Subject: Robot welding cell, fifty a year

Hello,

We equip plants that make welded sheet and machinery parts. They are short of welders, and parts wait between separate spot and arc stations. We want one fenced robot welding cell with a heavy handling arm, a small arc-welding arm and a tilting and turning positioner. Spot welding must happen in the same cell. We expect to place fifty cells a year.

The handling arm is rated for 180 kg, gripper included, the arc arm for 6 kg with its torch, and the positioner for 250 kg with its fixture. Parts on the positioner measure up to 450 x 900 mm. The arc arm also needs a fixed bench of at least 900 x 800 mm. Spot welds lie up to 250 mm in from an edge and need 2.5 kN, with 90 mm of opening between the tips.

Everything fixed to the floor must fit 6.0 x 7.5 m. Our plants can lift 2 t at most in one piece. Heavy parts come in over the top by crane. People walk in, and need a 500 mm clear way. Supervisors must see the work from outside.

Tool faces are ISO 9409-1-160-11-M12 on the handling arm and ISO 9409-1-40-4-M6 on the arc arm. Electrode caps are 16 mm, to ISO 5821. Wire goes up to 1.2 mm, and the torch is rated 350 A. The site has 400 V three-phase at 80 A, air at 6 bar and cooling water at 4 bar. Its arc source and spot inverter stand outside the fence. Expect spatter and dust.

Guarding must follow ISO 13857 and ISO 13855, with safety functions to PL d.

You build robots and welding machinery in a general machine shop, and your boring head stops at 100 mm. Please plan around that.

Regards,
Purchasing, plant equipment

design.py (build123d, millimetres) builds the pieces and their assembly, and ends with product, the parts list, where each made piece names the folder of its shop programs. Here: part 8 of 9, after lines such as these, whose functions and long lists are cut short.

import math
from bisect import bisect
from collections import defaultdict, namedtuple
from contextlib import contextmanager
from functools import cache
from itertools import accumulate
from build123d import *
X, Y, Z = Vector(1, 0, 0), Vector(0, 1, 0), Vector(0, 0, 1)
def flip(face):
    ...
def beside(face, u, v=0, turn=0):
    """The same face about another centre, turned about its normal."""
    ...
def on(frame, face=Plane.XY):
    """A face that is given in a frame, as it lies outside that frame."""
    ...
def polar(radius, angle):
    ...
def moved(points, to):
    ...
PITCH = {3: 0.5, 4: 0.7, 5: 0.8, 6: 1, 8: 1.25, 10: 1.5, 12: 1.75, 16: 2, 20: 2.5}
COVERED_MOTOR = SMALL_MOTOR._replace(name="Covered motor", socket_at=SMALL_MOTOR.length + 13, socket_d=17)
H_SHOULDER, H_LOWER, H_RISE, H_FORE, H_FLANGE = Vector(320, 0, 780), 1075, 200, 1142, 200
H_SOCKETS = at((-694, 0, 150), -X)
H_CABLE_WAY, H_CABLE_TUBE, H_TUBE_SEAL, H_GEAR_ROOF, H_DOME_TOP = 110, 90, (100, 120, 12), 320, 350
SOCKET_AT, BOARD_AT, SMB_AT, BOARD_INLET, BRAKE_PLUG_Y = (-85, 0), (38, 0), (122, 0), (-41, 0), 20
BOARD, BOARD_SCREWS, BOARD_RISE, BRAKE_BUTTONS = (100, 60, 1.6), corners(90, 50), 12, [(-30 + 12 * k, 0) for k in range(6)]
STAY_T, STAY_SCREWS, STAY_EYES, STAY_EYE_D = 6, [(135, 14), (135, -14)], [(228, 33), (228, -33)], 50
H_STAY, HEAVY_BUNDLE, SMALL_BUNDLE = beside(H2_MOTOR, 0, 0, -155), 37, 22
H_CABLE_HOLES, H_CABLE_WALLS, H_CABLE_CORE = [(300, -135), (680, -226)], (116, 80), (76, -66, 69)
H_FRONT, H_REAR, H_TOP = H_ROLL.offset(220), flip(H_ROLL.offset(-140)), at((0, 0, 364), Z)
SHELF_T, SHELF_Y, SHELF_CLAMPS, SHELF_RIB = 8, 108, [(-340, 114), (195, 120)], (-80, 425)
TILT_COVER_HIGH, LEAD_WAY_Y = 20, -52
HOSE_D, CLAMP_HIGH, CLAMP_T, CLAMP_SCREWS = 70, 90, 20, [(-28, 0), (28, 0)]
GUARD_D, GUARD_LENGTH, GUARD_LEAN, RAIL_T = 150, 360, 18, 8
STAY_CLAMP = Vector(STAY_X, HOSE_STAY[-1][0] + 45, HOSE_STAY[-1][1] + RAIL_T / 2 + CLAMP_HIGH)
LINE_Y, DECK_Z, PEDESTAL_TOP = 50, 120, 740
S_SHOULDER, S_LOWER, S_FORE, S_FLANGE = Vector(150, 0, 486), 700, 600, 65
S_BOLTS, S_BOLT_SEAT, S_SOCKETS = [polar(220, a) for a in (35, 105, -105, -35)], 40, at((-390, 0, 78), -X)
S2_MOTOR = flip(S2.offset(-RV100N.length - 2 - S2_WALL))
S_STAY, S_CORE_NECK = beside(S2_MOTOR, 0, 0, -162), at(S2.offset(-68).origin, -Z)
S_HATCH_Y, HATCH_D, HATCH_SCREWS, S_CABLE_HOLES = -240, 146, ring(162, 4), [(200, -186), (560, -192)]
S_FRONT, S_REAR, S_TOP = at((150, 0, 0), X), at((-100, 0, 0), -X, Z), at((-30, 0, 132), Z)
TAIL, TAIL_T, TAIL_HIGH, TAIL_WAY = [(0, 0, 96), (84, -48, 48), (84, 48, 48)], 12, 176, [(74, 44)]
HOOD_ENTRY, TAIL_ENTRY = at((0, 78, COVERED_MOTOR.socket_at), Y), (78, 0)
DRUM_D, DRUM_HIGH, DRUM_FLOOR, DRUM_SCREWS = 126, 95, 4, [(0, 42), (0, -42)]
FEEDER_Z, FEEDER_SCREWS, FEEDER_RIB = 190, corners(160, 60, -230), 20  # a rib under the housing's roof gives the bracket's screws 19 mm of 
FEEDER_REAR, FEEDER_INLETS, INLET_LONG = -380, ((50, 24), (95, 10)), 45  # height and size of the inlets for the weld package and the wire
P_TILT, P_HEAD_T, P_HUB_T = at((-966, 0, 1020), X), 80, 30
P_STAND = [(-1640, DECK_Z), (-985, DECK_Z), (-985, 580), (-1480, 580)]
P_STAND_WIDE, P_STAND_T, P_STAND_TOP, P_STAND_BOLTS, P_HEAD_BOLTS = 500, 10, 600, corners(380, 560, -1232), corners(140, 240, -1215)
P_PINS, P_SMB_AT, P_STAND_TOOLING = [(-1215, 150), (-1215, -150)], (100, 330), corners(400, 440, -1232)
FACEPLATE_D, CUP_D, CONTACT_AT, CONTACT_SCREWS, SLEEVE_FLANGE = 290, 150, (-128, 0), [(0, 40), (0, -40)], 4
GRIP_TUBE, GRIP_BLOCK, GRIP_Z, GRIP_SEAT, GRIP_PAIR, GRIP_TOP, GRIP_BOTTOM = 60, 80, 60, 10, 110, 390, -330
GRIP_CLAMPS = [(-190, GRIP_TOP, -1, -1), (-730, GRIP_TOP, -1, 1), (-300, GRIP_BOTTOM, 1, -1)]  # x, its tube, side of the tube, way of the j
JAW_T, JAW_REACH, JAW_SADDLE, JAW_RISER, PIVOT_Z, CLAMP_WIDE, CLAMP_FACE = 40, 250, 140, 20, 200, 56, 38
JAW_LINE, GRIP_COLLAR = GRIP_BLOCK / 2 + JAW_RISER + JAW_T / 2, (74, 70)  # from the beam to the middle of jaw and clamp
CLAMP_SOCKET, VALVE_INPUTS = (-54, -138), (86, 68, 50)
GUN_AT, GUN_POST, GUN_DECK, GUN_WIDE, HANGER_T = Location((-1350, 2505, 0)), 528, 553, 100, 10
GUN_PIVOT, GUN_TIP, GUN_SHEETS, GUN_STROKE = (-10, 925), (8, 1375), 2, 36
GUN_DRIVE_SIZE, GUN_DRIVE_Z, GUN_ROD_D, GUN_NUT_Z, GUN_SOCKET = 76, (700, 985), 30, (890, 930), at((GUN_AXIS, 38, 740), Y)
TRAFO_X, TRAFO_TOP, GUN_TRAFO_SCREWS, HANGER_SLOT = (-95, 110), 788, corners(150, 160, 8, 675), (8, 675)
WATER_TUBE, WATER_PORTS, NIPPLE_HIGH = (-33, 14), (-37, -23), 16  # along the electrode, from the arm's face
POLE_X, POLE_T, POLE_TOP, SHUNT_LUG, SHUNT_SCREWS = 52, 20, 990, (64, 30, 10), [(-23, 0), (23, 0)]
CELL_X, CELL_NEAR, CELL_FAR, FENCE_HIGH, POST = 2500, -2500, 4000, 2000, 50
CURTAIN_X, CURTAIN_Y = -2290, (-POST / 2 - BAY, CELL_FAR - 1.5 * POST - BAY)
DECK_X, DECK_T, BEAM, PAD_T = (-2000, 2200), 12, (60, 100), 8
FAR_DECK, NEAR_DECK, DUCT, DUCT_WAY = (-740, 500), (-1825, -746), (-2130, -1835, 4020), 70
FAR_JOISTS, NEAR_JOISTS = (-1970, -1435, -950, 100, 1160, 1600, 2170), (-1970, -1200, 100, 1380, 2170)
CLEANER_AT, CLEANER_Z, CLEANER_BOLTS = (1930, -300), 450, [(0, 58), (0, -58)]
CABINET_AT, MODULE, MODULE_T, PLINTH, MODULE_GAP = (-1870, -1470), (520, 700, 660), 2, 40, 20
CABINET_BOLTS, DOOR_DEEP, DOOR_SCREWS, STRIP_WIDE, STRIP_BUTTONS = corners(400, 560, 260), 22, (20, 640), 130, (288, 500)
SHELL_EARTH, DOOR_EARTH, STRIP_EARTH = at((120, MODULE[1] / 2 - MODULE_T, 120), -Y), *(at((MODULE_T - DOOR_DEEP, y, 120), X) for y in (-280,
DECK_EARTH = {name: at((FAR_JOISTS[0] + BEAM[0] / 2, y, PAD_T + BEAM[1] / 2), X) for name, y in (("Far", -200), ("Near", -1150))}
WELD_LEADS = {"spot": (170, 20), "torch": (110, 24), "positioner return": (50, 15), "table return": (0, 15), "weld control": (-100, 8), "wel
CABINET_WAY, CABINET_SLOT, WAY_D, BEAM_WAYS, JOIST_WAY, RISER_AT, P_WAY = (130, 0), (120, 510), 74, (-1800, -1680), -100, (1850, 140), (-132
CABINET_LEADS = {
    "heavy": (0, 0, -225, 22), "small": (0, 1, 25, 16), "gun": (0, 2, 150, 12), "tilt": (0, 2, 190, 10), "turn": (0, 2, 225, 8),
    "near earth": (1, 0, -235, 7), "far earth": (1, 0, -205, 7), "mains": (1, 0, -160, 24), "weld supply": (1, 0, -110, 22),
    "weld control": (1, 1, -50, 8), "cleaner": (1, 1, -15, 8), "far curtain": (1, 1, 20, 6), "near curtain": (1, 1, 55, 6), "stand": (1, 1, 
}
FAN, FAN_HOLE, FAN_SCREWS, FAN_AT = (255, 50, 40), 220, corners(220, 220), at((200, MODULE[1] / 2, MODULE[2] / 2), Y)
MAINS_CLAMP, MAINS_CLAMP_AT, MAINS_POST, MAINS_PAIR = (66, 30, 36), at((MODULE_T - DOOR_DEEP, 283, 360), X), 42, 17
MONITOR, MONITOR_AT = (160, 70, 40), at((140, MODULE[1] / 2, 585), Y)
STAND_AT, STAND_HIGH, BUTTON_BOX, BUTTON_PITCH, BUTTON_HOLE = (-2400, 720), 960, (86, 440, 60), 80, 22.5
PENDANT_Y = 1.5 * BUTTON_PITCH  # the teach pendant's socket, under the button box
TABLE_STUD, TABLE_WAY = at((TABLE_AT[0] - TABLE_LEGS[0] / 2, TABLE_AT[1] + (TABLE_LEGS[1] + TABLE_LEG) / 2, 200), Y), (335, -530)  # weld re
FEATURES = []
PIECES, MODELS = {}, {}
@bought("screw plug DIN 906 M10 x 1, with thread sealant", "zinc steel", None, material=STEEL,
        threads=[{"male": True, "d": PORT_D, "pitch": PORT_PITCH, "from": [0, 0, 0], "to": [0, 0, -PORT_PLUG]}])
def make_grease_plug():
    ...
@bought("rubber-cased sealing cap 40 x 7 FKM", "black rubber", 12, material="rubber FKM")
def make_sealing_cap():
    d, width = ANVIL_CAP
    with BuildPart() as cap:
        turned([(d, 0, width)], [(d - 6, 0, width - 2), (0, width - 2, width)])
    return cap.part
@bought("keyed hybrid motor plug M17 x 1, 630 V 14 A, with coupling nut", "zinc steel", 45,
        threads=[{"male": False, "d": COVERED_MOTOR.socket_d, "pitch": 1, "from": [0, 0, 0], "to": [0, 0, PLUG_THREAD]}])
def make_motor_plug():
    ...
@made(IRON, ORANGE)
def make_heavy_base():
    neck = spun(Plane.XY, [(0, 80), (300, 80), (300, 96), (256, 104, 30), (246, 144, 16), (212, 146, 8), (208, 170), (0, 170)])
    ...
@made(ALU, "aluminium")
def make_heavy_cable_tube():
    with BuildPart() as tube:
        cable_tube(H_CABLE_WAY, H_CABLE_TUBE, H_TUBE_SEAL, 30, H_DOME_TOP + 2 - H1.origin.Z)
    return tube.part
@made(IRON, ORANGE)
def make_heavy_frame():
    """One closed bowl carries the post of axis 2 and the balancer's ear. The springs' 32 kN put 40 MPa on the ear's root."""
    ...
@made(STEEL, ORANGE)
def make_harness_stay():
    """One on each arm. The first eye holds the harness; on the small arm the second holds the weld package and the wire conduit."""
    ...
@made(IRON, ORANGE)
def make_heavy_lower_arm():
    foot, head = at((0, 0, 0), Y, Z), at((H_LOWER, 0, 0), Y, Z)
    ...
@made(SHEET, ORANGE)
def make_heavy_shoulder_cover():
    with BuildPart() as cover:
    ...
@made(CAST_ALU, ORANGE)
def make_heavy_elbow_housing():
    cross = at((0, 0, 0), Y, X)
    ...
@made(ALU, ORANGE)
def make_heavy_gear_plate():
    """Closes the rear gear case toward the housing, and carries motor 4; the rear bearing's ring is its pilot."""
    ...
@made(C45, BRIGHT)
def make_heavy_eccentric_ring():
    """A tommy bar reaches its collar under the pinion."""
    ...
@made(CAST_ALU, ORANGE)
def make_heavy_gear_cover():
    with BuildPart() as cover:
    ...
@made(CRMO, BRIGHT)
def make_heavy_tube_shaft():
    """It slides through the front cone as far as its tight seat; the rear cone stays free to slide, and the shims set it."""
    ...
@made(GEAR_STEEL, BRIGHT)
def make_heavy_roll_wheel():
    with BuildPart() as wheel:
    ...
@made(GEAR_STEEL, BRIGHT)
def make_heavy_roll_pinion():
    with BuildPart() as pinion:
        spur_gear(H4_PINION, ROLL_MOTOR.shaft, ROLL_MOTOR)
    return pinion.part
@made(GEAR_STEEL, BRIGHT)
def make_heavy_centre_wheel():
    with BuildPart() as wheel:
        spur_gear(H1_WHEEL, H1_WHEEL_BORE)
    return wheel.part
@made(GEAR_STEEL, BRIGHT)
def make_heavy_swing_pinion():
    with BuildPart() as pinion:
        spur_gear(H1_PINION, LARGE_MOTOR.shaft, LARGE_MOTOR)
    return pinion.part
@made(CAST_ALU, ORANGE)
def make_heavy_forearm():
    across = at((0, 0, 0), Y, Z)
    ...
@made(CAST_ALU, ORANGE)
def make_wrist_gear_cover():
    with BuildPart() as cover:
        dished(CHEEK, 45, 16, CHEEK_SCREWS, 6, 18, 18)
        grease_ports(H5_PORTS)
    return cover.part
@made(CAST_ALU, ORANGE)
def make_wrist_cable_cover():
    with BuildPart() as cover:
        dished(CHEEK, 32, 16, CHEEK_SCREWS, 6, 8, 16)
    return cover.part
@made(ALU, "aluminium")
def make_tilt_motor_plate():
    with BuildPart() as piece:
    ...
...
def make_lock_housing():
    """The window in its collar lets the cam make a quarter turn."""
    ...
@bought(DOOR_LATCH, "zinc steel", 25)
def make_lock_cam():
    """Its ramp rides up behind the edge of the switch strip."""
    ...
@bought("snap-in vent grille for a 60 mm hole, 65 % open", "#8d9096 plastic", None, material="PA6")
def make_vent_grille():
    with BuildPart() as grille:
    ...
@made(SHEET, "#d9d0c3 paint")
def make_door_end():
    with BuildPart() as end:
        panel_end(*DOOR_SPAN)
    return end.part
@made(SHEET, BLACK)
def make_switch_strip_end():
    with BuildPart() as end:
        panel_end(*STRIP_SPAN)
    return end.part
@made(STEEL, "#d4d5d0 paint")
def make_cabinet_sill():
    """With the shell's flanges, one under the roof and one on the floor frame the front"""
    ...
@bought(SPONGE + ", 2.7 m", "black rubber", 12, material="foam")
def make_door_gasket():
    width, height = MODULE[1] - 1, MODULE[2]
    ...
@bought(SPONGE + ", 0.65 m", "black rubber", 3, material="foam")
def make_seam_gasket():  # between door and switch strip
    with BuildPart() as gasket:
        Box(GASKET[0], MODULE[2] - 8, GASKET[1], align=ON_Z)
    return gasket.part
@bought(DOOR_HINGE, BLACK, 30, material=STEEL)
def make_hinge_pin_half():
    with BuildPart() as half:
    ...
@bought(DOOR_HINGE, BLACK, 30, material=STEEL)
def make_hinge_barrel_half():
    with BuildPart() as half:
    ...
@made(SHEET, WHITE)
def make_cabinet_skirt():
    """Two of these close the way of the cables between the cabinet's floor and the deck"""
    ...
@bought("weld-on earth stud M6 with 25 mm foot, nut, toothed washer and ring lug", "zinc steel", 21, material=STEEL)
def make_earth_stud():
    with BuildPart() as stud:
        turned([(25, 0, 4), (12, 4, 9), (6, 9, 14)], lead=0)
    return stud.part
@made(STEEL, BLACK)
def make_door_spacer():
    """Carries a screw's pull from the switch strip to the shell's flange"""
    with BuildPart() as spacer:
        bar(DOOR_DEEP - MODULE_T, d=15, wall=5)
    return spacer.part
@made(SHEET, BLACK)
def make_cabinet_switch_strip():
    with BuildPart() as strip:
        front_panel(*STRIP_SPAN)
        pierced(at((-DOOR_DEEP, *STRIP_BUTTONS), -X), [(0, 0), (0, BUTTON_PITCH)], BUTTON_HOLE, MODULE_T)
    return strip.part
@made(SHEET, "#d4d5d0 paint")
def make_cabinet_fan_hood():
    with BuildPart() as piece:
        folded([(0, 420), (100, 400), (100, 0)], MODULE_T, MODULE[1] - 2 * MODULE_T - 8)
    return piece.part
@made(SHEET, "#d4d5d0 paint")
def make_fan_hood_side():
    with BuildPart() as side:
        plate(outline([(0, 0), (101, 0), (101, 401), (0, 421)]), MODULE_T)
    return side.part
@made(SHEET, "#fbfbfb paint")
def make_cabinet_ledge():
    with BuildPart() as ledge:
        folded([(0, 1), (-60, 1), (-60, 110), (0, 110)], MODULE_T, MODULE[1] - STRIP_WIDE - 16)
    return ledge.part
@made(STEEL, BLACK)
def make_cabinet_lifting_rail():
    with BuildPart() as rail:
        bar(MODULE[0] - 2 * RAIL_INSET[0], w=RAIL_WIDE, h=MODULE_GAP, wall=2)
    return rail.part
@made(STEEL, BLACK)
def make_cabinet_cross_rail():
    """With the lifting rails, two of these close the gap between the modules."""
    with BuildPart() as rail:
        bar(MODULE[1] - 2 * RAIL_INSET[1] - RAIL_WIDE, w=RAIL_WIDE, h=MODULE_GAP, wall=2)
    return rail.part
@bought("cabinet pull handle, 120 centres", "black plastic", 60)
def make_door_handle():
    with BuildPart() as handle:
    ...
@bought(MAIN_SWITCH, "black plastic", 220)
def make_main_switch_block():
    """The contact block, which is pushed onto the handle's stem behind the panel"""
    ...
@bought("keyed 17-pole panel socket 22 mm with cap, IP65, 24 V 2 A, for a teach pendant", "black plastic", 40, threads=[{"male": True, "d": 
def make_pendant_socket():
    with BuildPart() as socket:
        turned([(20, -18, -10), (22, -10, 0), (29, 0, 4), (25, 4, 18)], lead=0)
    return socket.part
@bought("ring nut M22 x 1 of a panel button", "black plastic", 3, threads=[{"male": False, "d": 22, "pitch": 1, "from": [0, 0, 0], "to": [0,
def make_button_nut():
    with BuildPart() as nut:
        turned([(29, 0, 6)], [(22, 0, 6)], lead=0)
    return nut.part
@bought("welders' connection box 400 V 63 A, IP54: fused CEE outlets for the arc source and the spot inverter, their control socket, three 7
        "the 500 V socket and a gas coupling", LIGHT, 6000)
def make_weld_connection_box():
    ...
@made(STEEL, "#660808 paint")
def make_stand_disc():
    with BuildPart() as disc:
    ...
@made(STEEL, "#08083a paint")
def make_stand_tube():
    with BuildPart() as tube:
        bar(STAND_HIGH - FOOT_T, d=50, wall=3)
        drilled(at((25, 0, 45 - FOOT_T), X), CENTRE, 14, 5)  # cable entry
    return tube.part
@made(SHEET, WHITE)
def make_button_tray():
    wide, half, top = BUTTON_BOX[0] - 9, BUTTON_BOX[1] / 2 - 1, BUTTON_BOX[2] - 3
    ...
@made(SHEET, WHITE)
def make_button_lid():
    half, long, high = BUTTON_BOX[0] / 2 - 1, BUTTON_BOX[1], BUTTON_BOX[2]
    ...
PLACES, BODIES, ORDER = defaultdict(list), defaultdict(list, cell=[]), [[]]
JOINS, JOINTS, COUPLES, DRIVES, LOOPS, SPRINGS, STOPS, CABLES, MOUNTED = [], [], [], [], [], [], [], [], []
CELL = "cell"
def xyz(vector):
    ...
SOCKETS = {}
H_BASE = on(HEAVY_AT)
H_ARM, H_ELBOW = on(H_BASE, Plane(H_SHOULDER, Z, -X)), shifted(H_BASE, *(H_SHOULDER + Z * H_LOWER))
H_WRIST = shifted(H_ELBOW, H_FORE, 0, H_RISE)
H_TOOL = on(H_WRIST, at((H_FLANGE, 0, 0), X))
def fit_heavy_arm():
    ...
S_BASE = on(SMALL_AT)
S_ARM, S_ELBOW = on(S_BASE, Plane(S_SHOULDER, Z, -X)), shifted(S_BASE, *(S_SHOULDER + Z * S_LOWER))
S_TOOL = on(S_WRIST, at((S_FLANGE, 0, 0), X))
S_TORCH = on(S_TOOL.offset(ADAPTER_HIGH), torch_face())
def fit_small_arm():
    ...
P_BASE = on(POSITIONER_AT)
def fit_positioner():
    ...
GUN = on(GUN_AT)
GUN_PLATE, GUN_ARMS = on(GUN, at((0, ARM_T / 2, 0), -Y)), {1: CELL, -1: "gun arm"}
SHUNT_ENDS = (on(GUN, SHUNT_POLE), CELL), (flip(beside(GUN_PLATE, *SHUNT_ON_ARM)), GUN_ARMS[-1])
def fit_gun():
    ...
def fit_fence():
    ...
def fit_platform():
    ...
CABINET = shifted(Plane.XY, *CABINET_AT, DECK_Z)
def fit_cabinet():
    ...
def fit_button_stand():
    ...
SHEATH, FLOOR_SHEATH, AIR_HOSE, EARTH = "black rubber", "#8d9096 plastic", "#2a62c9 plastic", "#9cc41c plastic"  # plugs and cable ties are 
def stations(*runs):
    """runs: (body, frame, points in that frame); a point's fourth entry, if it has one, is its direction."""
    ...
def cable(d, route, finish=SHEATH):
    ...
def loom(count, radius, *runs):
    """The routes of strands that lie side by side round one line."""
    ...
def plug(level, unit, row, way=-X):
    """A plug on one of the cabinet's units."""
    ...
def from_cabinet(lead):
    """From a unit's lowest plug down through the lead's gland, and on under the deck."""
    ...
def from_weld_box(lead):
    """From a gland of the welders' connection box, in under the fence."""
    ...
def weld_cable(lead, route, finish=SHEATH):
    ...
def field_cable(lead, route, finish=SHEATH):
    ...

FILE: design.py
def wire_cabinet():
    links = [*(((1, 0, 0), (0, unit, 1), d) for unit, d in enumerate((14, 10, 10))), ((1, 0, 1), (1, 2, 1), 8),
             ((1, 2, 0), (1, 1, 0), 8), ((1, 1, 0), (1, 0, 0), 6), *(((1, 1, 0), (0, unit, 0), 8) for unit in range(3))]
    for k, (start, end, d) in enumerate(links):
        a, b = plug(*start), plug(*end, X)
        cable(d, stations((CELL, CABINET, [a, (a[0] - 75 - 6 * k, (a[1] + b[1]) / 2, (a[2] + b[2]) / 2), b])))
    for level in range(2):
        module = CABINET.offset(PLINTH + level * (MODULE[2] + MODULE_GAP))
        stud = lambda face, way: (CELL, on(module, face), [(0, 0, 12, way)])
        fan, monitor = flip(on(module, FAN_AT)), flip(on(module, MONITOR_AT)).offset(MODULE_T + MONITOR[2] + 10)
        down = lambda y: stations((CELL, CABINET, [plug(1, 1, 1), (172, y, 1060), *[(172, y, 700, -Z)] * (not level)]))
        cable(5, down(150) + stations((CELL, fan, [(-90, 0, FAN[2], -Z)])))
        cable(6, down(170) + stations((CELL, monitor, [(40, 0, 0, -Z)])))  # 24 V and both stop channels
        up = [(180, 20, 640), (170, 60, 760, Z)] * level
        cable(6, stations((CELL, CABINET, [plug(0, 1 - level, 0), *up]), (CELL, monitor, [(-40, 0, 80, -Z), (-40, 0, 0, -Z)])))  # the arm's resolver readings
        cable(7, stations((CELL, CABINET, [plug(1, 0, -1), (130, -100, 800), (140, 120, 800 - 180 * (not level))]), stud(SHELL_EARTH, -Z)), EARTH)
        cable(5, stations(stud(SHELL_EARTH, Z), (CELL, module, [(80, STRIP_EARTH.origin.Y - 20, 70)]), stud(STRIP_EARTH, -Z)), EARTH)
        cable(5, stations(stud(SHELL_EARTH, Z), (CELL, module, [(60, 240, 70), (40, -150, 60, -Y), (75, -290, 230)]), (f"door {level + 1}", *stud(DOOR_EARTH, -Z)[1:])), EARTH)
        for k in range(1 - level, 2):
            z = PLINTH + level * (MODULE[2] + MODULE_GAP) + STRIP_BUTTONS[1] - k * BUTTON_PITCH
            cable(6, stations((CELL, CABINET, [plug(1, 1, 1), (130, 200, 1100 - 20 * k), *[(130, 220, z + 100, -Z)] * (not level), (20, STRIP_BUTTONS[0], z, -X)])))
    level, lane, entry = PAD_T + BEAM[1] / 2, (DUCT[0] + DUCT[1]) / 2, BEAM_WAYS[0] - 5
    feed = [(entry, NEAR_DECK[0] + 45, level, -Y), (entry, DUCT[1] - 20, level, -Y), (entry + 160, lane, 14, X), (CELL_X + 100, lane, 14, X)]
    clamp = MAINS_CLAMP_AT.offset(MAINS_POST + MAINS_CLAMP[2] / 2).origin + Z * PLINTH
    terminal = lambda hand: [(clamp.X, STRIP_BUTTONS[0] + 13 * hand, PLINTH + STRIP_BUTTONS[1] - 32, -Z), *((clamp.X, clamp.Y + MAINS_PAIR * hand, clamp.Z + z, -Z) for z in (15, -15))]
    gland = from_cabinet("mains")[2:4]
    cable(24, stations((CELL, CABINET, [*terminal(-1), (50, 20, 250)])) + gland + stations((CELL, Plane.XY, feed)), FLOOR_SHEATH)
    cable(24, stations((CELL, CABINET, [*terminal(1), (62, 190, 200, -Y), (62, 40, 420), (128, -160, 700, Z), plug(1, 0, -1, X)])))
    for lead, u, v in (("weld supply", 22, 8), ("weld control", -20, -8)):
        (_, _, y, d), inlet = CABINET_LEADS[lead], from_weld_box(lead)[0][1]
        duct = [(x + u, y + u, z + v * (z > 20), way) for x, y, z, way in feed[:-1]] + [(CELL_X - 330, lane + u, 14, X), (CELL_X - 150 - u, lane + 200, 14, Y), (CELL_X - 150 - u, inlet.Y - 130, 14, Y)]
        cable(d, from_cabinet(lead)[:4] + stations((CELL, CABINET, [(90 + u, y - 100, -56, -Y)]), (CELL, Plane.XY, [*duct, (*inlet, X)])), FLOOR_SHEATH)
    near, far = ((CELL, DECK_EARTH[name], [(0, 0, 12, X)]) for name in ("Near", "Far"))
    field_cable("near earth", stations(near), EARTH)
    field_cable("far earth", stations((CELL, Plane.XY, [(BEAM_WAYS[1], y, level, Y) for y in (NEAR_DECK[1] - 130, FAR_DECK[0] + 80)]), far), EARTH)


def wire_floor():
    """Under the platform, and from there along the foot of the fence."""
    level, floor, lane_x, lane_y = PAD_T + BEAM[1] / 2, Plane.XY, CELL_X - 95, CELL_FAR - 45
    under = lambda x: [(x, NEAR_DECK[1] - 130, level, Y), (x, FAR_DECK[0] + 100, level, Y), (x, JOIST_WAY - 180, level, Y)]
    ways = [(x, JOIST_WAY, level, X) for x in (BEAM_WAYS[0] + 180, FAR_JOISTS[-2] + 40, FAR_JOISTS[-1] + 40)]
    lane = [(lane_x, JOIST_WAY + 200, 34, Y), (lane_x, lane_y - 160, 34, Y), (lane_x - 160, lane_y, 34, -X), (760, lane_y, 34, -X), (-1100, lane_y, 34, -X)]
    heavy, cleaner, first_return, gun, small, second_return, guard = loom(7, 22, (CELL, floor, [*under(BEAM_WAYS[0]), *ways, *lane]))
    inward = lambda strand, *places: [(CELL, Vector(x, strand[5][1].Y, strand[5][1].Z), -X) for x in (FAR_JOISTS[-1] + 50, *places)]
    riser = lambda u, v, side=-1: [(RISER_AT[0] + u + 70 * side, RISER_AT[1] + v - 70, 40), (RISER_AT[0] + u, RISER_AT[1] + v, DECK_Z + 5, Z)]
    socket = lambda base, face, u=0: (CELL, beside(on(base, face), *SOCKET_AT), [(u, 0, 35, -Z), (u, 0, 12, -Z)])
    plant = lambda shift: [(x, JOIST_WAY + shift, z, -X) for x, z in ((CELL_X + 100, 5), (FAR_JOISTS[-1] + 60, level), (FAR_JOISTS[-1] - 60, level))]
    reamer = lambda u: (CLEANER_AT[0] + u, CLEANER_AT[1] + 130, CLEANER_Z + 12, -Y)
    package = [stations((CELL, floor, [(1880 + u, 150 + u, 270), (2020 + u, 330 + u, 460), (1910 + u, 400 + u, 810), (1770 - u, -120 - u, 1110), (1430 - u, -80 - u, 1430 + u)]),
                        stay_eye("small frame", on(S_BASE, S_STAY), 1, u - 5),
                        ("small frame", S_BASE, [(-160, -190 - u, 700 + u), (-480 - u, -170 - u, 660)]),
                        ("small housing", S_ELBOW, [(-700 - u, 150 + u, -250), (-690 - u, -30, 130 + 2 * u), (FEEDER_REAR - INLET_LONG, 0, FEEDER_Z + height, X)]))
               for u, (height, _) in zip((0, 18), FEEDER_INLETS)]
    field_cable("heavy", heavy[:10] + stations((CELL, floor, [(400, 3640, 12)]), socket(H_BASE, H_SOCKETS, -10)), FLOOR_SHEATH)
    cable(8, stations((CELL, floor, [(440, CELL_FAR + 150, 4, -Y), (430, 3640, 4)]), socket(H_BASE, H_SOCKETS, 40)), AIR_HOSE)
    field_cable("small", small[:5] + stations((CELL, floor, [*riser(-8, 18), (RISER_AT[0], RISER_AT[1], 715, Z)]), socket(S_BASE, S_SOCKETS)))
    field_cable("cleaner", cleaner[:5] + stations((CELL, floor, [*riser(8, -22), (1850, 10, 440), (1885, -70, 468), reamer(-30)])))
    cable(10, stations((CELL, floor, [*plant(-5), *riser(22, -14, 1), (1862, 70, 400), (1872, 30, 480), (1905, -60, 480), reamer(-10)])), AIR_HOSE)
    for z, finish in ((40, SHEATH), (60, AIR_HOSE)):
        cable(6, stations((CELL, beside(floor, *CLEANER_AT).offset(CLEANER_Z), [(0, -70, z, -Y), (0, -165, z, -Y)])), finish)
    cable(5, stations((CELL, beside(floor, *CLEANER_AT).offset(CLEANER_Z), [(16, -70, 80, -Y), (16, -150, 150, Z), (14, -150, 400, Z), (12, -182, 450, -Y)])))  # tool point gauge
    weld_cable("torch", inward(small, FAR_JOISTS[-1] - 60) + stations((CELL, floor, riser(-16, -12, 1))) + package[0], FLOOR_SHEATH)
    cable(10, stations((CELL, floor, [*plant(5), *riser(18, 14, 1)])) + package[1], FLOOR_SHEATH)  # wire from the drum
    up_post = lambda x, z, y: (CELL, GUN, [(x, 1150, 10, -Y), (x, 260, 10, -Y), (x, 130, 140, Z), (x, 130, z - 85, Z), (x, y, z, -Y)])
    field_cable("gun", gun + stations(up_post(-44, 560, 0))[:-1] + stations(("gun cylinder", on(GUN, GUN_SOCKET), [(20, 85, 95), (0, 0, 16, -Z)])), FLOOR_SHEATH)
    weld_cable("spot", second_return[6:] + stations(up_post(HANGER_SLOT[0], HANGER_SLOT[1] + 36, GUN_WIDE / 2)), FLOOR_SHEATH)
    for x, z in moved([(-22, 0), (22, 0)], HANGER_SLOT):  # cooling water, in and out
        cable(10, stations((CELL, GUN, [(x, 1650, 6, -Y)]), up_post(x, z, GUN_WIDE / 2)), FLOOR_SHEATH)
    wire_gun()
    curtain = lambda y: [(CURTAIN_X, y + 120, 4, -Y), (CURTAIN_X, y, 120, Z), (CURTAIN_X, y, 300, Z)]
    field_cable("far curtain", guard + stations((CELL, floor, [(CURTAIN_X + 140, lane_y, 4, -X), (CURTAIN_X, lane_y - 140, 4, -Y), *curtain(CURTAIN_Y[1])])), FLOOR_SHEATH)

    north = loom(4, 15, (CELL, floor, under(BEAM_WAYS[1])))
    field_cable("near curtain", north[0] + stations((CELL, floor, [(FAR_JOISTS[0] + 60, JOIST_WAY, level, -X), (FAR_JOISTS[0] - 60, JOIST_WAY, level, -X), (CURTAIN_X, JOIST_WAY - 200, 4, -Y), *curtain(CURTAIN_Y[0])])), FLOOR_SHEATH)
    stand, contacts = beside(floor, *STAND_AT), STAND_HIGH + BUTTON_BOX[2] - 36
    field_cable("stand", north[1] + stations((CELL, floor, [(BEAM_WAYS[1], FAR_DECK[1] + 20, level, Y), (-1900, 700, 4)]),
                                             (CELL, stand, [(230, 0, 24, -X), (19, 0, 45, -X), (-16, 0, 82, Z), (0, 0, contacts - 6, Z)])), FLOOR_SHEATH)
    for k in range(-2, 2):
        cable(4, stations((CELL, stand, [(0, k * BUTTON_PITCH + 10, contacts, Y), (0, (k + 1) * BUTTON_PITCH - 10, contacts, Y)])))
    cable(6, stations((CELL, stand, [(0, y, STAND_HIGH + 14, Y) for y in (0, PENDANT_Y - 10)])))  # the pendant's cores of the stand's lead
    wire_positioner([from_cabinet("tilt") + north[2], from_cabinet("turn") + north[3], from_weld_box("positioner return") + inward(first_return, FAR_JOISTS[2] - 60)])
    to_table = [(TABLE_WAY[0], TABLE_WAY[1] + 90, 40, -Y), (*TABLE_WAY, DECK_Z + 5, Z)]
    weld_cable("table return", inward(second_return, FAR_JOISTS[4] - 60) + stations((CELL, floor, to_table), (CELL, TABLE_STUD, [(0, 0, 26, -Z)])))

def wire_gun():
    """The shunt of 450 mm2 lies in a half circle behind the lever. Water runs from the transformer up the back of each arm, and down again."""
    pole, lever = (face.offset(2 * SHUNT_LUG[2]).origin for face, _ in SHUNT_ENDS)
    span = Vector(lever.X - pole.X, 0, lever.Z - pole.Z)
    cable(24, [(CELL, pole, Y), (CELL, pole + span / 2 + Y * (span.length / 2 - 5), span), (GUN_ARMS[-1], lever, -Y)], "copper")
    for side, owner in GUN_ARMS.items():
        for port, y in zip(water_ports(side), (38, 26)):
            x = port.origin.X
            if side > 0:
                rise = [(CELL, GUN, [(TRAFO_X[1], y, 730, X), (150, y, 775, Z), (150, y, 960, Z), (x + 36, 30, 1130, Z), (x + 32, 34, 1240)])]
            else:
                rise = [(CELL, GUN, [(x, 36, TRAFO_TOP, Z), (x, 36, 860, Z)]), (owner, GUN, [(x + 14, 28, 1110, Z), (x + 14, 30, 1220)])]
            cable(8, stations(*rise, (owner, GUN, [(x, 72, GUN_TIP[1] - 38, Z)]), (owner, on(GUN_PLATE, port), [(0, 0, NIPPLE_HIGH, -Z)])))


def wire_positioner(feeds):
    """The two leads to the swing arm run through the tilt axis, and twist over the metre between their ties at the stand's top and in the arm."""
    arm, axis = "swing arm", on(P_BASE, P_TILT)
    joist = [(FAR_JOISTS[1] + u, JOIST_WAY, PAD_T + BEAM[1] / 2, X) for u in (-50, 40)]
    rise = loom(3, 9, (CELL, Plane.XY, joist), (CELL, P_BASE, [(P_WAY[0] - 20, -70, 50), (*P_WAY, DECK_Z + 5, Z), (*P_WAY, 640, Z)]))
    twist = loom(2, 6, (CELL, axis, [(0, -100, -366, Y), (0, 0, -260, Z)]), (arm, axis, [(0, 0, 30, Z), (0, -100, 130, -Y)]), (arm, P_BASE, [(-800, 0, 740), (-600, 0, 640), (-300, 0, 580)]))
    cable(10, feeds[0] + rise[0] + stations(SOCKETS["positioner tilt motor"]))
    cable(8, feeds[1] + rise[1] + twist[0] + stations(SOCKETS["positioner turn input"]))
    cable(WELD_LEADS["positioner return"][1], feeds[2] + stations((CELL, P_BASE, [(P_WAY[0] + 70, -30, 56)])) + rise[2][3:] + twist[1] + stations((arm, P_BASE, [(*CONTACT_AT, 685, Z), (*CONTACT_AT, 753, Z)])))
    for strand, shift in zip(rise, (-10, 10)):  # resolver pairs of both motors
        cable(5, strand[3:4] + stations((CELL, P_BASE, [(P_STAND[3][0] + P_STAND_T + 60, P_SMB_AT[0] + shift, DECK_Z + P_SMB_AT[1] - 28, Z)])))


def wire_connector_plate(face):
    """Resolver pairs go from the socket to the measurement unit, 24 V and the six brake leads to the release board."""
    cable(8, stations((CELL, face, [(SOCKET_AT[0] + 25, 0, -27, -Z), (0, 0, -110), (SMB_AT[0] - 32, 0, -70, X)])))
    cable(5, stations((CELL, face, [(SOCKET_AT[0] + 38, -9, -27, -Z), (-27, -7, -50), (BOARD_AT[0] + BOARD_INLET[0] - 2, BOARD_INLET[1], -18, Z)])))
    for k, (x, _) in enumerate(moved(BRAKE_BUTTONS, BOARD_AT)):
        start = SOCKET_AT[0] + 48 - 3.2 * k
        cable(3, stations((CELL, face, [(start, 9, -27, -Z), ((start + x) / 2, 16, -52 - 5 * k), (x, BRAKE_PLUG_Y, -16, Z)])))


def stay_eye(owner, stay, eye, shift=0):
    """Where a stay clamps a lead. From there to the next grommet, inlet or hole in the deck it hangs free, and the stations between are no ties."""
    return owner, stay, [(STAY_EYES[eye][0] + shift, STAY_EYES[eye][1], STAY_T / 2, -Z)]


def wire_heavy_arm():
    frame, lower, elbow, fore, hand = "heavy frame", "heavy lower arm", "heavy housing", "heavy forearm", "heavy flange"
    low, high = H_CABLE_HOLES
    wire_connector_plate(on(H_BASE, H_SOCKETS))
    strands = loom(7, 13,
                   (CELL, H_BASE, [(H_SOCKETS.origin.X + 27, SOCKET_AT[0], H_SOCKETS.origin.Z, X), (-520, -70, 115), (-350, 0, 36, X), (-100, 0, 36, X), (0, 0, 135, Z)]),
                   (frame, H_BASE, [(0, 0, H_DOME_TOP + 2, Z), (-25, 20, 520), (-20, 260, 700), (50, 350, 830)]), stay_eye(frame, on(H_BASE, H_STAY), 0),
                   (frame, H_BASE, [(20, 125, 950), (-80, 100, 1020)]),
                   (lower, H_ARM, [(280, -10, 470, -Y), (*low, 350, -Z), (*low, 110, -Z), (410, -160, 10), (570, -195, -10), (*high, 85, Z), (*high, 125, Z)]),
                   (lower, H_ARM, [(600, -212, 215), (500, -105, 260), (640, 0, 245)]),  # hangs free, and pays out as axis 3 turns
                   (elbow, H_ELBOW, [(-230, 0, -200), (-310, 20, 40), (-315, 0, 150), (-225, 0, H_RISE, X)]),
                   (fore, H_WRIST, [(-860, 0, 0, X), (-480, -50, 0, X)]))
    high = H_TOP.origin.Z + SHELF_T + CLAMP_HIGH
    hose_mouth = (-140, 150, 420)
    branches = [
        (11, 6, [(frame, H_BASE, [(-10, 0, 500)]), SOCKETS["heavy swing motor"]]),
        (11, 6, [(frame, H_BASE, [(-20, 50, 500), (10, 215, 640), (110, 400, 740)]), SOCKETS["heavy shoulder input"]]),
        (10, 6, [(frame, H_BASE, [(-15, 25, 410), (-75, 110, 400), hose_mouth])]),
        (11, 23, [(elbow, H_ELBOW, [(-205, 220, -30)]), SOCKETS["heavy elbow input"]]),
        (10, 23, [(elbow, H_ELBOW, [(-150, 130, -130), (80, 200, -140), (140, 220, 20)]), SOCKETS["heavy roll motor"]]),
        (10, 28, [SOCKETS["heavy tilt motor"]]),
        (8, 28, [(fore, H_WRIST, [(-345, -84, 0), (-290, -112, 0), (-200, -150, 0, X), (-45, -153, 0, X)]), ("heavy tilt housing", H_WRIST, [(0, -115, 0, Y), (0, -77, 0, Y), (-25, LEAD_WAY_Y, 0, -X), (-69, LEAD_WAY_Y, 0, -X)]), SOCKETS["heavy turn input"]]),
    ]
    for strand, (d, shared, runs) in zip(strands, branches):
        cable(d, strand[:shared] + stations(*runs))
    guard, reach, top = on(H_ARM, rail_face()).offset(RAIL_T + CLAMP_HIGH), GUARD_LENGTH + CLAMP_T + 60, GRIP_TOP + GRIP_BLOCK / 2 + CLAMP_HIGH
    cable(HOSE_D, stations((frame, H_BASE, [(*hose_mouth, Z), (-190, 150, 610), (-350, 110, 740), (-438, -50, 795), (-425, -255, 830), (-385, -490, 720), (*STAY_CLAMP, X), (190, -505, 715)]),
                           (lower, guard, [(-reach, 0, 0, X), (reach, 0, 0, X)]),
                           (elbow, H_ELBOW, [(-300, -430, 480), (-370, -230, 620), *((x, y, high, X) for x, y in SHELF_CLAMPS)]),
                           (fore, H_WRIST, [(-400, 90, 215), (-150, 70, 340)]), (hand, H_TOOL, [(0, top, 10, Z), (0, top, 70, Z)])))
    cable(12, stations((hand, H_TOOL, [(0, top, 70, Z), (35, top - 50, 135), (55, 330, 125), (GRIP_PAIR / 2, 230, GRIP_Z, -Y)])))
    for (x, level, side, _), y in zip(GRIP_CLAMPS, (180, 210, 150)):
        line = level + side * JAW_LINE
        way_round = [(-40, y + 40, -30), (x + 150, line - 50, -85)] if level > 0 else [(125, 90, -8), (135, -70, -8), (0, line + 20, -30)]
        for tube in loom(2, 4, (hand, H_TOOL, [(GRIP_PAIR / 2, y, GRIP_Z - 18, -Z), *way_round, (x + 45, line, -43, -X)])):
            cable(6, tube, AIR_HOSE)
    wire_clamp_sensors(hand)


def wire_clamp_sensors(hand):
    """Each clamp reports open and shut to an input of the valve block; the leads are tied along the tubes."""
    runs = ([(28, 160, 118), (-8, 215, 98), (-50, 250, 50), (-100, 290, 14)],
            [(30, 135, 122), (2, 220, 98), (0, 320, 104), (-80, 400, 108), (-190, 410, 96), (-330, 410, 106), (-460, 410, 96), (-590, 410, 106), (-700, 400, 90), (-775, 350, 14)],
            [(34, 62, 120), (4, -40, 108), (0, -250, 102), (-70, -322, 108), (-150, -300, 90), (-190, -262, 40), (-222, -252, 16)])
    for (x, level, side, way), height, run in zip(GRIP_CLAMPS, VALVE_INPUTS, runs):
        socket = (x + way * CLAMP_SOCKET[0], level + side * JAW_LINE, PIVOT_Z + CLAMP_SOCKET[1], Z)
        cable(5, stations((hand, H_TOOL, [(GRIP_PAIR / 2, GRIP_BLOCK / 2 + height, GRIP_Z + 30, Z), *run, socket])))


def rolling_loop(tail, bend):
    """A wrist motor's lead runs a third of a turn round the drum, doubles back, and goes in at the window.
    The bend rolls half as far as axis 4 turns, 100 degrees each way, and each strand has at least 120."""
    radius, middle, apex = DRUM_D / 2 + 4, 110, 160
    spot = lambda angle, z, sense: (*polar(radius, angle), z, Vector(polar(sense, angle + 90)))
    out = [spot(angle, middle + bend, 1) for angle in range(apex - 120, apex + 1, 40)]
    back = [spot(angle, middle - bend, -1) for angle in range(apex, -1, -40)]
    turn = (*polar(radius, apex + math.degrees(bend / radius)), middle, -Z)
    return ("small housing", tail, [*out, turn]), ("small forearm", tail, [*back, (*polar(DRUM_D / 2 - 3, -45), middle - bend)])


def wire_small_arm():
    frame, lower, elbow, fore = "small frame", "small lower arm", "small housing", "small forearm"
    (low, high), tail = S_CABLE_HOLES, on(S_ELBOW, S_REAR)
    wire_connector_plate(on(S_BASE, S_SOCKETS))
    strands = loom(6, 7.2,
                   (CELL, S_BASE, [(S_SOCKETS.origin.X + 27, SOCKET_AT[0], S_SOCKETS.origin.Z, X), (-220, -60, 66), (-70, 0, 60, X), (0, 0, 130, Z)]),
                   (frame, S_BASE, [(0, 2, 255, Z), (-14, 22, 312), (-20, 45, 400), (-50, 90, 500)]), stay_eye(frame, on(S_BASE, S_STAY), 0),
                   (frame, S_BASE, [(-40, -185, 500)]),
                   (lower, S_ARM, [(75, -245, 330), (*low, 220, -Z), (*low, 70, -Z), (280, -188, 0, X), (490, -191, -10, X), (*high, 55, Z), (*high, 85, Z)]),
                   (lower, S_ARM, [(480, -190, 145), (335, -115, 165), (430, -40, 185)]),  # hangs free, and pays out as axis 3 turns
                   (elbow, S_ELBOW, [(-215, -20, -145), (-345, 0, -60), (-350, 0, 45)]), (elbow, tail, [(*TAIL_ENTRY, TAIL_T + TAIL_HIGH + 10, -Z), (*TAIL_ENTRY, TAIL_HIGH, -Z)]))
    branches = [
        (7, 6, [(frame, S_BASE, [(-40, 70, 380), (-80, 88, 424)]), SOCKETS["small swing motor"]]),
        (7, 6, [(frame, S_BASE, [(5, 80, 350), (110, 150, 345), (S_SHOULDER.X, S2_MOTOR.origin.Y + COVERED_MOTOR.socket_at, 395, Z)]), SOCKETS["small shoulder input"]]),
        (7, 21, [(elbow, S_ELBOW, [(-190, 90, -105)]), SOCKETS["small elbow motor"]]),
        (6, 25, [(elbow, tail, [(*TAIL_WAY[0], 70, -Z), (*TAIL_WAY[0], -25, -Z), (76, 52, -116)]), SOCKETS["small roll motor"]]),
        (6, 25, [*rolling_loop(tail, 21), (fore, tail, [(8, -49, 112), (18, -52, 146)]), SOCKETS["small tilt motor"]]),
        (6, 25, [*rolling_loop(tail, 28), (fore, tail, [(-4, -48, 92), (-28, -48, 138)]), SOCKETS["small turn motor"]]),
    ]
    for strand, (d, shared, runs) in zip(strands, branches):
        cable(d, strand[:shared] + stations(*runs))
    # The torch cable arches free from feeder to torch: 1090 long, where the ends of axes 4, 5 and 6 need 780, 770 and 950
    cable(22, stations((elbow, S_ELBOW, [(198, 0, FEEDER_Z + 36, X), (370, 0, 330), (600, 0, 540, X), (770, 0, 340)]), ("small flange", S_TORCH, [(0, 0, -125, Z)])))
    cable(4, stations(("small flange", S_TOOL, [(0, 29, 64, Y), (0, 54, 89)]), ("small flange", S_TORCH, [(0, -15, -112, Y)])))


def lay_cables():
    for wire in (wire_cabinet, wire_floor, wire_heavy_arm, wire_small_arm):
        wire()

def copies(name):
    """Builds a piece once, and gives it at each of its places; a bought unit's tapped holes go on its list."""
    FEATURES.clear()
    piece = MODELS[name]()
    holes = [(f, beside(f["face"], *p)) for f in FEATURES if f["kind"] == "tap" for p in f["points"]]
    if holes and "bought" in PIECES[name]:
        PIECES[name]["threads"] = [{"male": False, "d": f["d"], "pitch": PITCH[f["d"]], "from": xyz(mouth.origin), "to": xyz(mouth.offset(-f["depth"]).origin)} for f, mouth in holes]
    return [place * piece for place in PLACES[name]]


def pose(arm, *angles):
    return {f"{arm} {axis}": angle for axis, angle in zip(("swing", "shoulder", "elbow", "roll", "tilt", "turn"), angles)}


def clamps(angle):
    return {f"clamp {k + 1}": angle for k in range(len(GRIP_CLAMPS))}


if __name__ == "__main__":
    for fit in (fit_platform, fit_positioner, fit_small_arm, fit_heavy_arm, fit_gun, fit_cabinet, fit_button_stand, fit_fence, lay_cables):
        fit()
    assembly = Compound(children=[
        *copies("Far deck"),  # Far deck
        *copies("Deck beam"),  # Deck beam
        *copies("Far joist"),  # Far joist
        *copies("Earth stud"),  # Earth stud
        *copies("Deck pad"),  # Deck pad
        *copies("Floor anchor M16 for 8"),  # Floor anchor M16 for 8
        *copies("Near deck"),  # Near deck
        *copies("Near joist"),  # Near joist
        *copies("Cable duct"),  # Cable duct
        *copies("Grommet 70"),  # Grommet 70
        *copies("Floor anchor M12 for 3"),  # Floor anchor M12 for 3
        *copies("Pedestal foot"),  # Pedestal foot
        *copies("Pedestal half"),  # Pedestal half
        *copies("Pedestal top"),  # Pedestal top
        *copies("Screw M12x35"),  # Screw M12x35
        *copies("Table top"),  # Table top
        *copies("Table leg"),  # Table leg
        *copies("Table long rail"),  # Table long rail
        *copies("Table short rail"),  # Table short rail
        *copies("Table foot"),  # Table foot
        *copies("Return stud"),  # Return stud
        *copies("Workpiece vessel"),  # Workpiece vessel
        *copies("Workpiece bracket"),  # Workpiece bracket
        *copies("Cleaner foot"),  # Cleaner foot
        *copies("Cleaner post"),  # Cleaner post
        *copies("Cleaner hose rest"),  # Cleaner hose rest
        *copies("Cleaner shelf"),  # Cleaner shelf
        *copies("Torch cleaner"),  # Torch cleaner
        *copies("Wire cutter"),  # Wire cutter
        *copies("Screw M8x25"),  # Screw M8x25
        *copies("Tool point gauge"),  # Tool point gauge
        *copies("Stand top"),  # Stand top
        *copies("Stand side"),  # Stand side
        *copies("Stand web"),  # Stand web
        *copies("Stand foot"),  # Stand foot
        *copies("Measurement unit"),  # Measurement unit
        *copies("Screw M4x20"),  # Screw M4x20
        *copies("Round pin 12"),  # Round pin 12
        *copies("Diamond pin 12"),  # Diamond pin 12
        *copies("Head foot"),  # Head foot
        *copies("Head wall"),  # Head wall
        *copies("Head hood"),  # Head hood
        *copies("Positioner tilt reducer case"),  # Positioner tilt reducer case
        *copies("Positioner tilt reducer output"),  # Positioner tilt reducer output
        *copies("Positioner tilt reducer input"),  # Positioner tilt reducer input
        *copies("Positioner centre wheel"),  # Positioner centre wheel
        *copies("Screw M12x45"),  # Screw M12x45
        *copies("Lip seal 80"),  # Lip seal 80
        *copies("Grease plug"),  # Grease plug
        *copies("Small motor stator"),  # Small motor stator
        *copies("Small motor rotor"),  # Small motor rotor
        *copies("Small swing pinion"),  # Small swing pinion
        *copies("Screw M6x20"),  # Screw M6x20
        *copies("Head cover"),  # Head cover
        *copies("Swing hub plate"),  # Swing hub plate
        *copies("Swing arm side"),  # Swing arm side
        *copies("Positioner rib"),  # Positioner rib
        *copies("Turn gear wall"),  # Turn gear wall
        *copies("Swing arm top"),  # Swing arm top
        *copies("Swing arm front"),  # Swing arm front
        *copies("Swing arm cap"),  # Swing arm cap
        *copies("Swing arm belly"),  # Swing arm belly
        *copies("Rivet nut M6"),  # Rivet nut M6
        *copies("Positioner cable tube"),  # Positioner cable tube
        *copies("Heavy shoulder cover"),  # Heavy shoulder cover
        *copies("Screw M6x16"),  # Screw M6x16
        *copies("Turn reducer case"),  # Turn reducer case
        *copies("Turn reducer output"),  # Turn reducer output
        *copies("Positioner turn reducer input"),  # Positioner turn reducer input
        *copies("Screw M6x30"),  # Screw M6x30
        *copies("Hatch cover"),  # Hatch cover
        *copies("Screw M5x10"),  # Screw M5x10
        *copies("Return contact foot"),  # Return contact foot
        *copies("Return contact"),  # Return contact
        *copies("Insulating cup"),  # Insulating cup
        *copies("Faceplate"),  # Faceplate
        *copies("Insulating sleeve"),  # Insulating sleeve
        *copies("Screw M8x50"),  # Screw M8x50
        *copies("Fixture plate"),  # Fixture plate
        *copies("Fixture locator"),  # Fixture locator
        *copies("Small swing reducer case"),  # Small swing reducer case
        *copies("Small swing reducer output"),  # Small swing reducer output
        *copies("Small swing reducer input"),  # Small swing reducer input
        *copies("Small centre wheel"),  # Small centre wheel
        *copies("Small frame"),  # Small frame
        *copies("Lip seal 42"),  # Lip seal 42
        *copies("Screw M8x30"),  # Screw M8x30
        *copies("Small base"),  # Small base
        *copies("Small cable tube"),  # Small cable tube
        *copies("Screw M10x35"),  # Screw M10x35
        *copies("Screw M8x20"),  # Screw M8x20
        *copies("Screw M16x60"),  # Screw M16x60
        *copies("Connector plate"),  # Connector plate
        *copies("Board standoff"),  # Board standoff
        *copies("Rivet nut M4"),  # Rivet nut M4
        *copies("Harness socket"),  # Harness socket
        *copies("Screw M4x10"),  # Screw M4x10
        *copies("Brake release board"),  # Brake release board
        *copies("Screw M3x8"),  # Screw M3x8
        *copies("Brake button guard"),  # Brake button guard
        *copies("Screw M3x12"),  # Screw M3x12
        *copies("Core plug 16"),  # Core plug 16
        *copies("Harness stay"),  # Harness stay
        *copies("Harness clamp 22"),  # Harness clamp 22
        *copies("Harness clamp 37"),  # Harness clamp 37
        *copies("Small shoulder reducer case"),  # Small shoulder reducer case
        *copies("Small shoulder reducer output"),  # Small shoulder reducer output
        *copies("Small shoulder reducer input"),  # Small shoulder reducer input
        *copies("Small shoulder stop ring"),  # Small shoulder stop ring
        *copies("Screw M8x35"),  # Screw M8x35
        *copies("Covered motor stator"),  # Covered motor stator
        *copies("Covered motor rotor"),  # Covered motor rotor
        *copies("Motor plug"),  # Motor plug
        *copies("Small motor hood"),  # Small motor hood
        *copies("Grommet 30"),  # Grommet 30
        *copies("Screw M5x20"),  # Screw M5x20
        *copies("Small lower arm"),  # Small lower arm
        *copies("Small arm stop pin"),  # Small arm stop pin
        *copies("Small arm stop buffer"),  # Small arm stop buffer
        *copies("Small harness grommet"),  # Small harness grommet
        *copies("Small elbow reducer case"),  # Small elbow reducer case
        *copies("Small elbow reducer output"),  # Small elbow reducer output
        *copies("Small elbow reducer input"),  # Small elbow reducer input
        *copies("Small elbow wheel"),  # Small elbow wheel
        *copies("Small elbow housing"),  # Small elbow housing
        *copies("Small elbow stop ring"),  # Small elbow stop ring
        *copies("Screw M6x35"),  # Screw M6x35
        *copies("Small elbow pinion"),  # Small elbow pinion
        *copies("Bearing 61912 inner ring"),  # Bearing 61912 inner ring
        *copies("Bearing 61912 outer ring"),  # Bearing 61912 outer ring
        *copies("Small forearm"),  # Small forearm
        *copies("Small roll gear motor stator"),  # Small roll gear motor stator
        *copies("Small roll gear motor rotor"),  # Small roll gear motor rotor
        *copies("Small tail plate"),  # Small tail plate
        *copies("Small eccentric ring"),  # Small eccentric ring
        *copies("Shim pack 60"),  # Shim pack 60
        *copies("Small roll wheel"),  # Small roll wheel
        *copies("Wrist motor pinion"),  # Wrist motor pinion
        *copies("Outer drive shaft"),  # Outer drive shaft
        *copies("Steady bush"),  # Steady bush
        *copies("Shaft bush"),  # Shaft bush
        *copies("Bearing 6302 inner ring"),  # Bearing 6302 inner ring
        *copies("Bearing 6302 outer ring"),  # Bearing 6302 outer ring
        *copies("Outer shaft spacer"),  # Outer shaft spacer
        *copies("Mitre gear 24 teeth bore 15"),  # Mitre gear 24 teeth bore 15
        *copies("Inner drive shaft"),  # Inner drive shaft
        *copies("Mitre gear 20 teeth bore 8"),  # Mitre gear 20 teeth bore 8
        *copies("Shim pack 15"),  # Shim pack 15
        *copies("Small wrist fork"),  # Small wrist fork
        *copies("Small tilt housing"),  # Small tilt housing
        *copies("Small tilt reducer case"),  # Small tilt reducer case
        *copies("Small tilt reducer output"),  # Small tilt reducer output
        *copies("Small tilt reducer input"),  # Small tilt reducer input
        *copies("Screw M3x16"),  # Screw M3x16
        *copies("Long cross shaft"),  # Long cross shaft
        *copies("Bearing 6300 inner ring"),  # Bearing 6300 inner ring
        *copies("Bearing 6300 outer ring"),  # Bearing 6300 outer ring
        *copies("Shim pack 10"),  # Shim pack 10
        *copies("Mitre gear 20 teeth bore 10"),  # Mitre gear 20 teeth bore 10
        *copies("Small turn reducer case"),  # Small turn reducer case
        *copies("Small turn reducer output"),  # Small turn reducer output
        *copies("Small turn reducer input"),  # Small turn reducer input
        *copies("Screw M3x20"),  # Screw M3x20
        *copies("Small tool flange"),  # Small tool flange
        *copies("Diamond pin 6"),  # Diamond pin 6
        *copies("Mitre gear 24 teeth bore 10"),  # Mitre gear 24 teeth bore 10
        *copies("Short mitre spacer"),  # Short mitre spacer
        *copies("Bearing 3900 inner ring"),  # Bearing 3900 inner ring
        *copies("Bearing 3900 outer ring"),  # Bearing 3900 outer ring
        *copies("Short cross shaft"),  # Short cross shaft
        *copies("Wrist pulley"),  # Wrist pulley
        *copies("Wrist belt"),  # Wrist belt
        *copies("Belt roller stud"),  # Belt roller stud
        *copies("Belt roller"),  # Belt roller
        *copies("Small cheek cover"),  # Small cheek cover
        *copies("Long mitre spacer"),  # Long mitre spacer
        *copies("Outer shaft gear"),  # Outer shaft gear
        *copies("Inner shaft gear"),  # Inner shaft gear
        *copies("Wrist motor console"),  # Wrist motor console
        *copies("Screw M4x40"),  # Screw M4x40
        *copies("Wrist motor stator"),  # Wrist motor stator
        *copies("Wrist motor rotor"),  # Wrist motor rotor
        *copies("Wrist lead drum"),  # Wrist lead drum
        *copies("Small tail hood"),  # Small tail hood
        *copies("Grommet 28"),  # Grommet 28
        *copies("Feeder bracket"),  # Feeder bracket
        *copies("Wire feeder"),  # Wire feeder
        *copies("Torch adapter"),  # Torch adapter
        *copies("Shock sensor"),  # Shock sensor
        *copies("Torch body"),  # Torch body
        *copies("Torch neck"),  # Torch neck
        *copies("Heavy swing reducer case"),  # Heavy swing reducer case
        *copies("Heavy swing reducer output"),  # Heavy swing reducer output
        *copies("Heavy swing reducer input"),  # Heavy swing reducer input
        *copies("Heavy centre wheel"),  # Heavy centre wheel
        *copies("Heavy frame"),  # Heavy frame
        *copies("Lip seal 100"),  # Lip seal 100
        *copies("Screw M12x50"),  # Screw M12x50
        *copies("Heavy base"),  # Heavy base
        *copies("Heavy cable tube"),  # Heavy cable tube
        *copies("Stop pin"),  # Stop pin
        *copies("Washer M10"),  # Washer M10
        *copies("Screw M10x25"),  # Screw M10x25
        *copies("Stop buffer"),  # Stop buffer
        *copies("Large motor stator"),  # Large motor stator
        *copies("Large motor rotor"),  # Large motor rotor
        *copies("Heavy swing pinion"),  # Heavy swing pinion
        *copies("Floor anchor M24 for 45"),  # Floor anchor M24 for 45
        *copies("Heavy shoulder damper"),  # Heavy shoulder damper
        *copies("Heavy arm reducer case"),  # Heavy arm reducer case
        *copies("Heavy arm reducer output"),  # Heavy arm reducer output
        *copies("Heavy shoulder reducer input"),  # Heavy shoulder reducer input
        *copies("Lip seal 55"),  # Lip seal 55
        *copies("Heavy lower arm"),  # Heavy lower arm
        *copies("Heavy elbow damper"),  # Heavy elbow damper
        *copies("Heavy harness grommet"),  # Heavy harness grommet
        *copies("Balancer rear pin"),  # Balancer rear pin
        *copies("Balancer front pin"),  # Balancer front pin
        *copies("Balancer rear cap"),  # Balancer rear cap
        *copies("Balancer guide tube"),  # Balancer guide tube
        *copies("Balancer rear eye"),  # Balancer rear eye
        *copies("Balancer shell"),  # Balancer shell
        *copies("Balancer guide bush"),  # Balancer guide bush
        *copies("Balancer rod"),  # Balancer rod
        *copies("Balancer piston"),  # Balancer piston
        *copies("Balancer inner spring"),  # Balancer inner spring
        *copies("Balancer outer spring"),  # Balancer outer spring
        *copies("Balancer front cap"),  # Balancer front cap
        *copies("Balancer guide ring"),  # Balancer guide ring
        *copies("Balancer rod plug"),  # Balancer rod plug
        *copies("Balancer rod eye"),  # Balancer rod eye
        *copies("Rod cross pin"),  # Rod cross pin
        *copies("Bearing 22209 inner ring"),  # Bearing 22209 inner ring
        *copies("Bearing 22209 outer ring"),  # Bearing 22209 outer ring
        *copies("Balancer pin cap"),  # Balancer pin cap
        *copies("Screw M16x110"),  # Screw M16x110
        *copies("Screw M16x200"),  # Screw M16x200
        *copies("Heavy elbow housing"),  # Heavy elbow housing
        *copies("Heavy elbow reducer input"),  # Heavy elbow reducer input
        *copies("Heavy elbow stop ring"),  # Heavy elbow stop ring
        *copies("Heavy elbow stop shoe"),  # Heavy elbow stop shoe
        *copies("Screw M12x60"),  # Screw M12x60
        *copies("Bearing 32926 inner ring"),  # Bearing 32926 inner ring
        *copies("Bearing 32926 outer ring"),  # Bearing 32926 outer ring
        *copies("Lip seal 190"),  # Lip seal 190
        *copies("Heavy forearm"),  # Heavy forearm
        *copies("Heavy tube shaft"),  # Heavy tube shaft
        *copies("Screw M10x50"),  # Screw M10x50
        *copies("Heavy gear plate"),  # Heavy gear plate
        *copies("Heavy eccentric ring"),  # Heavy eccentric ring
        *copies("Bearing shim"),  # Bearing shim
        *copies("Heavy roll wheel"),  # Heavy roll wheel
        *copies("Screw M10x80"),  # Screw M10x80
        *copies("Heavy roll gear motor stator"),  # Heavy roll gear motor stator
        *copies("Heavy roll gear motor rotor"),  # Heavy roll gear motor rotor
        *copies("Heavy roll pinion"),  # Heavy roll pinion
        *copies("Heavy gear cover"),  # Heavy gear cover
        *copies("Lip seal 140"),  # Lip seal 140
        *copies("Heavy tilt housing"),  # Heavy tilt housing
        *copies("Heavy tilt reducer case"),  # Heavy tilt reducer case
        *copies("Heavy tilt reducer output"),  # Heavy tilt reducer output
        *copies("Heavy tilt reducer input"),  # Heavy tilt reducer input
        *copies("Tilt gear"),  # Tilt gear
        *copies("Sealing cap"),  # Sealing cap
        *copies("Bearing 6014 inner ring"),  # Bearing 6014 inner ring
        *copies("Bearing 6014 outer ring"),  # Bearing 6014 outer ring
        *copies("Heavy trunnion"),  # Heavy trunnion
        *copies("Medium motor stator"),  # Medium motor stator
        *copies("Medium motor rotor"),  # Medium motor rotor
        *copies("Tilt motor plate"),  # Tilt motor plate
        *copies("Idler spacer"),  # Idler spacer
        *copies("Tilt idler gear"),  # Tilt idler gear
        *copies("Bearing 6204 inner ring"),  # Bearing 6204 inner ring
        *copies("Bearing 6204 outer ring"),  # Bearing 6204 outer ring
        *copies("Idler pin"),  # Idler pin
        *copies("Wrist gear cover"),  # Wrist gear cover
        *copies("Wrist cable cover"),  # Wrist cable cover
        *copies("Turn motor plate"),  # Turn motor plate
        *copies("Heavy turn reducer input"),  # Heavy turn reducer input
        *copies("Heavy tool flange"),  # Heavy tool flange
        *copies("Tilt housing cover"),  # Tilt housing cover
        *copies("Gripper adapter"),  # Gripper adapter
        *copies("Gripper node"),  # Gripper node
        *copies("Gripper upright"),  # Gripper upright
        *copies("Gripper collar"),  # Gripper collar
        *copies("Gripper long beam"),  # Gripper long beam
        *copies("Gripper short beam"),  # Gripper short beam
        *copies("Hose holder"),  # Hose holder
        *copies("Gripper saddle"),  # Gripper saddle
        *copies("Hose clamp insert"),  # Hose clamp insert
        *copies("Valve block"),  # Valve block
        *copies("Fixed jaw"),  # Fixed jaw
        *copies("Jaw shim"),  # Jaw shim
        *copies("Jaw pad"),  # Jaw pad
        *copies("Power clamp"),  # Power clamp
        *copies("Clamp finger"),  # Clamp finger
        *copies("Hose stay"),  # Hose stay
        *copies("Rail spacer"),  # Rail spacer
        *copies("Guard holder"),  # Guard holder
        *copies("Hose guard"),  # Hose guard
        *copies("Hose cuff"),  # Hose cuff
        *copies("Hose rail"),  # Hose rail
        *copies("Screw M12x70"),  # Screw M12x70
        *copies("Dress shelf"),  # Dress shelf
        *copies("Shelf rib"),  # Shelf rib
        *copies("Hose trumpet"),  # Hose trumpet
        *copies("Hose glide"),  # Hose glide
        *copies("Gun post foot"),  # Gun post foot
        *copies("Gun post"),  # Gun post
        *copies("Gun post cap"),  # Gun post cap
        *copies("Floor anchor M12 for 20"),  # Floor anchor M12 for 20
        *copies("Gun flange"),  # Gun flange
        *copies("Gun hanger"),  # Gun hanger
        *copies("Gun transformer"),  # Gun transformer
        *copies("Transformer pole"),  # Transformer pole
        *copies("Gun fixed arm"),  # Gun fixed arm
        *copies("Water tube"),  # Water tube
        *copies("Electrode adaptor"),  # Electrode adaptor
        *copies("Electrode cap"),  # Electrode cap
        *copies("Water nipple"),  # Water nipple
        *copies("Gun bush"),  # Gun bush
        *copies("Gun pin"),  # Gun pin
        *copies("Gun moving arm"),  # Gun moving arm
        *copies("Gun arm link"),  # Gun arm link
        *copies("Shunt lug"),  # Shunt lug
        *copies("Gun cylinder"),  # Gun cylinder
        *copies("Gun rod"),  # Gun rod
        *copies("Gun yoke"),  # Gun yoke
        *copies("Cabinet bottom"),  # Cabinet bottom
        *copies("Cabinet plinth"),  # Cabinet plinth
        *copies("Cabinet skirt"),  # Cabinet skirt
        *copies("Cable gland 32"),  # Cable gland 32
        *copies("Cable gland 20"),  # Cable gland 20
        *copies("Cabinet shell"),  # Cabinet shell
        *copies("Cabinet floor"),  # Cabinet floor
        *copies("Cabinet sill"),  # Cabinet sill
        *copies("Hinge pin half"),  # Hinge pin half
        *copies("Cabinet lifting rail"),  # Cabinet lifting rail
        *copies("Cabinet cross rail"),  # Cabinet cross rail
        *copies("Vent grille"),  # Vent grille
        *copies("Cabinet fan hood"),  # Cabinet fan hood
        *copies("Fan hood side"),  # Fan hood side
        *copies("Cabinet lid"),  # Cabinet lid
        *copies("Bolt M12x16"),  # Bolt M12x16
        *copies("Cabinet filter fan"),  # Cabinet filter fan
        *copies("Zone monitor"),  # Zone monitor
        *copies("Heavy drive unit"),  # Heavy drive unit
        *copies("Small drive unit"),  # Small drive unit
        *copies("Added axis drive unit"),  # Added axis drive unit
        *copies("Door gasket"),  # Door gasket
        *copies("Cabinet door"),  # Cabinet door
        *copies("Door end"),  # Door end
        *copies("Hinge barrel half"),  # Hinge barrel half
        *copies("Cabinet ledge"),  # Cabinet ledge
        *copies("Door handle"),  # Door handle
        *copies("Lock housing"),  # Lock housing
        *copies("Button nut"),  # Button nut
        *copies("Lock cam"),  # Lock cam
        *copies("Cabinet switch strip"),  # Cabinet switch strip
        *copies("Switch strip end"),  # Switch strip end
        *copies("Seam gasket"),  # Seam gasket
        *copies("Door spacer"),  # Door spacer
        *copies("Mains clamp post"),  # Mains clamp post
        *copies("Main switch"),  # Main switch
        *copies("Main switch block"),  # Main switch block
        *copies("Start button"),  # Start button
        *copies("Mains clamp"),  # Mains clamp
        *copies("Screw M4x30"),  # Screw M4x30
        *copies("Mains unit"),  # Mains unit
        *copies("Computer unit"),  # Computer unit
        *copies("Power supply"),  # Power supply
        *copies("Stop button"),  # Stop button
        *copies("Mode switch"),  # Mode switch
        *copies("Weld connection box"),  # Weld connection box
        *copies("Stand disc"),  # Stand disc
        *copies("Stand tube"),  # Stand tube
        *copies("Button tray"),  # Button tray
        *copies("Grommet 14"),  # Grommet 14
        *copies("Pendant socket"),  # Pendant socket
        *copies("Button lid"),  # Button lid
        *copies("Reset button"),  # Reset button
        *copies("Fence post"),  # Fence post
        *copies("Fence rail"),  # Fence rail
        *copies("Fence low rail"),  # Fence low rail
        *copies("Fence mullion"),  # Fence mullion
        *copies("Fence sheet"),  # Fence sheet
        *copies("Fence foot"),  # Fence foot
        *copies("Fence gusset"),  # Fence gusset
        *copies("Post plug"),  # Post plug
        *copies("Fence short rail"),  # Fence short rail
        *copies("Fence short low rail"),  # Fence short low rail
        *copies("Fence short sheet"),  # Fence short sheet
        *copies("Curtain arm"),  # Curtain arm
        *copies("Post sleeve"),  # Post sleeve
        *copies("Screw M10x120"),  # Screw M10x120
        *copies("Lock nut M10"),  # Lock nut M10
        *copies("Light curtain"),  # Light curtain
        *copies("Fence pane"),  # Fence pane
        *copies("Pane screw"),  # Pane screw
        *copies("Fence short pane"),  # Fence short pane
    ])

    product = {
        "name": "Robot welding cell with two six-axis arms, positioner and stationary spot gun",
        "yearly": 50,
        "pieces": PIECES,
        "bodies": BODIES,
        "joins": JOINS,
        # The ranges are those of the bare arms. With gripper and torch fitted, and inside this fence, the zone monitors cut them.
        "joints": JOINTS,
        "loops": LOOPS,
        "couples": COUPLES,
        "springs": SPRINGS,
        "drives": DRIVES,
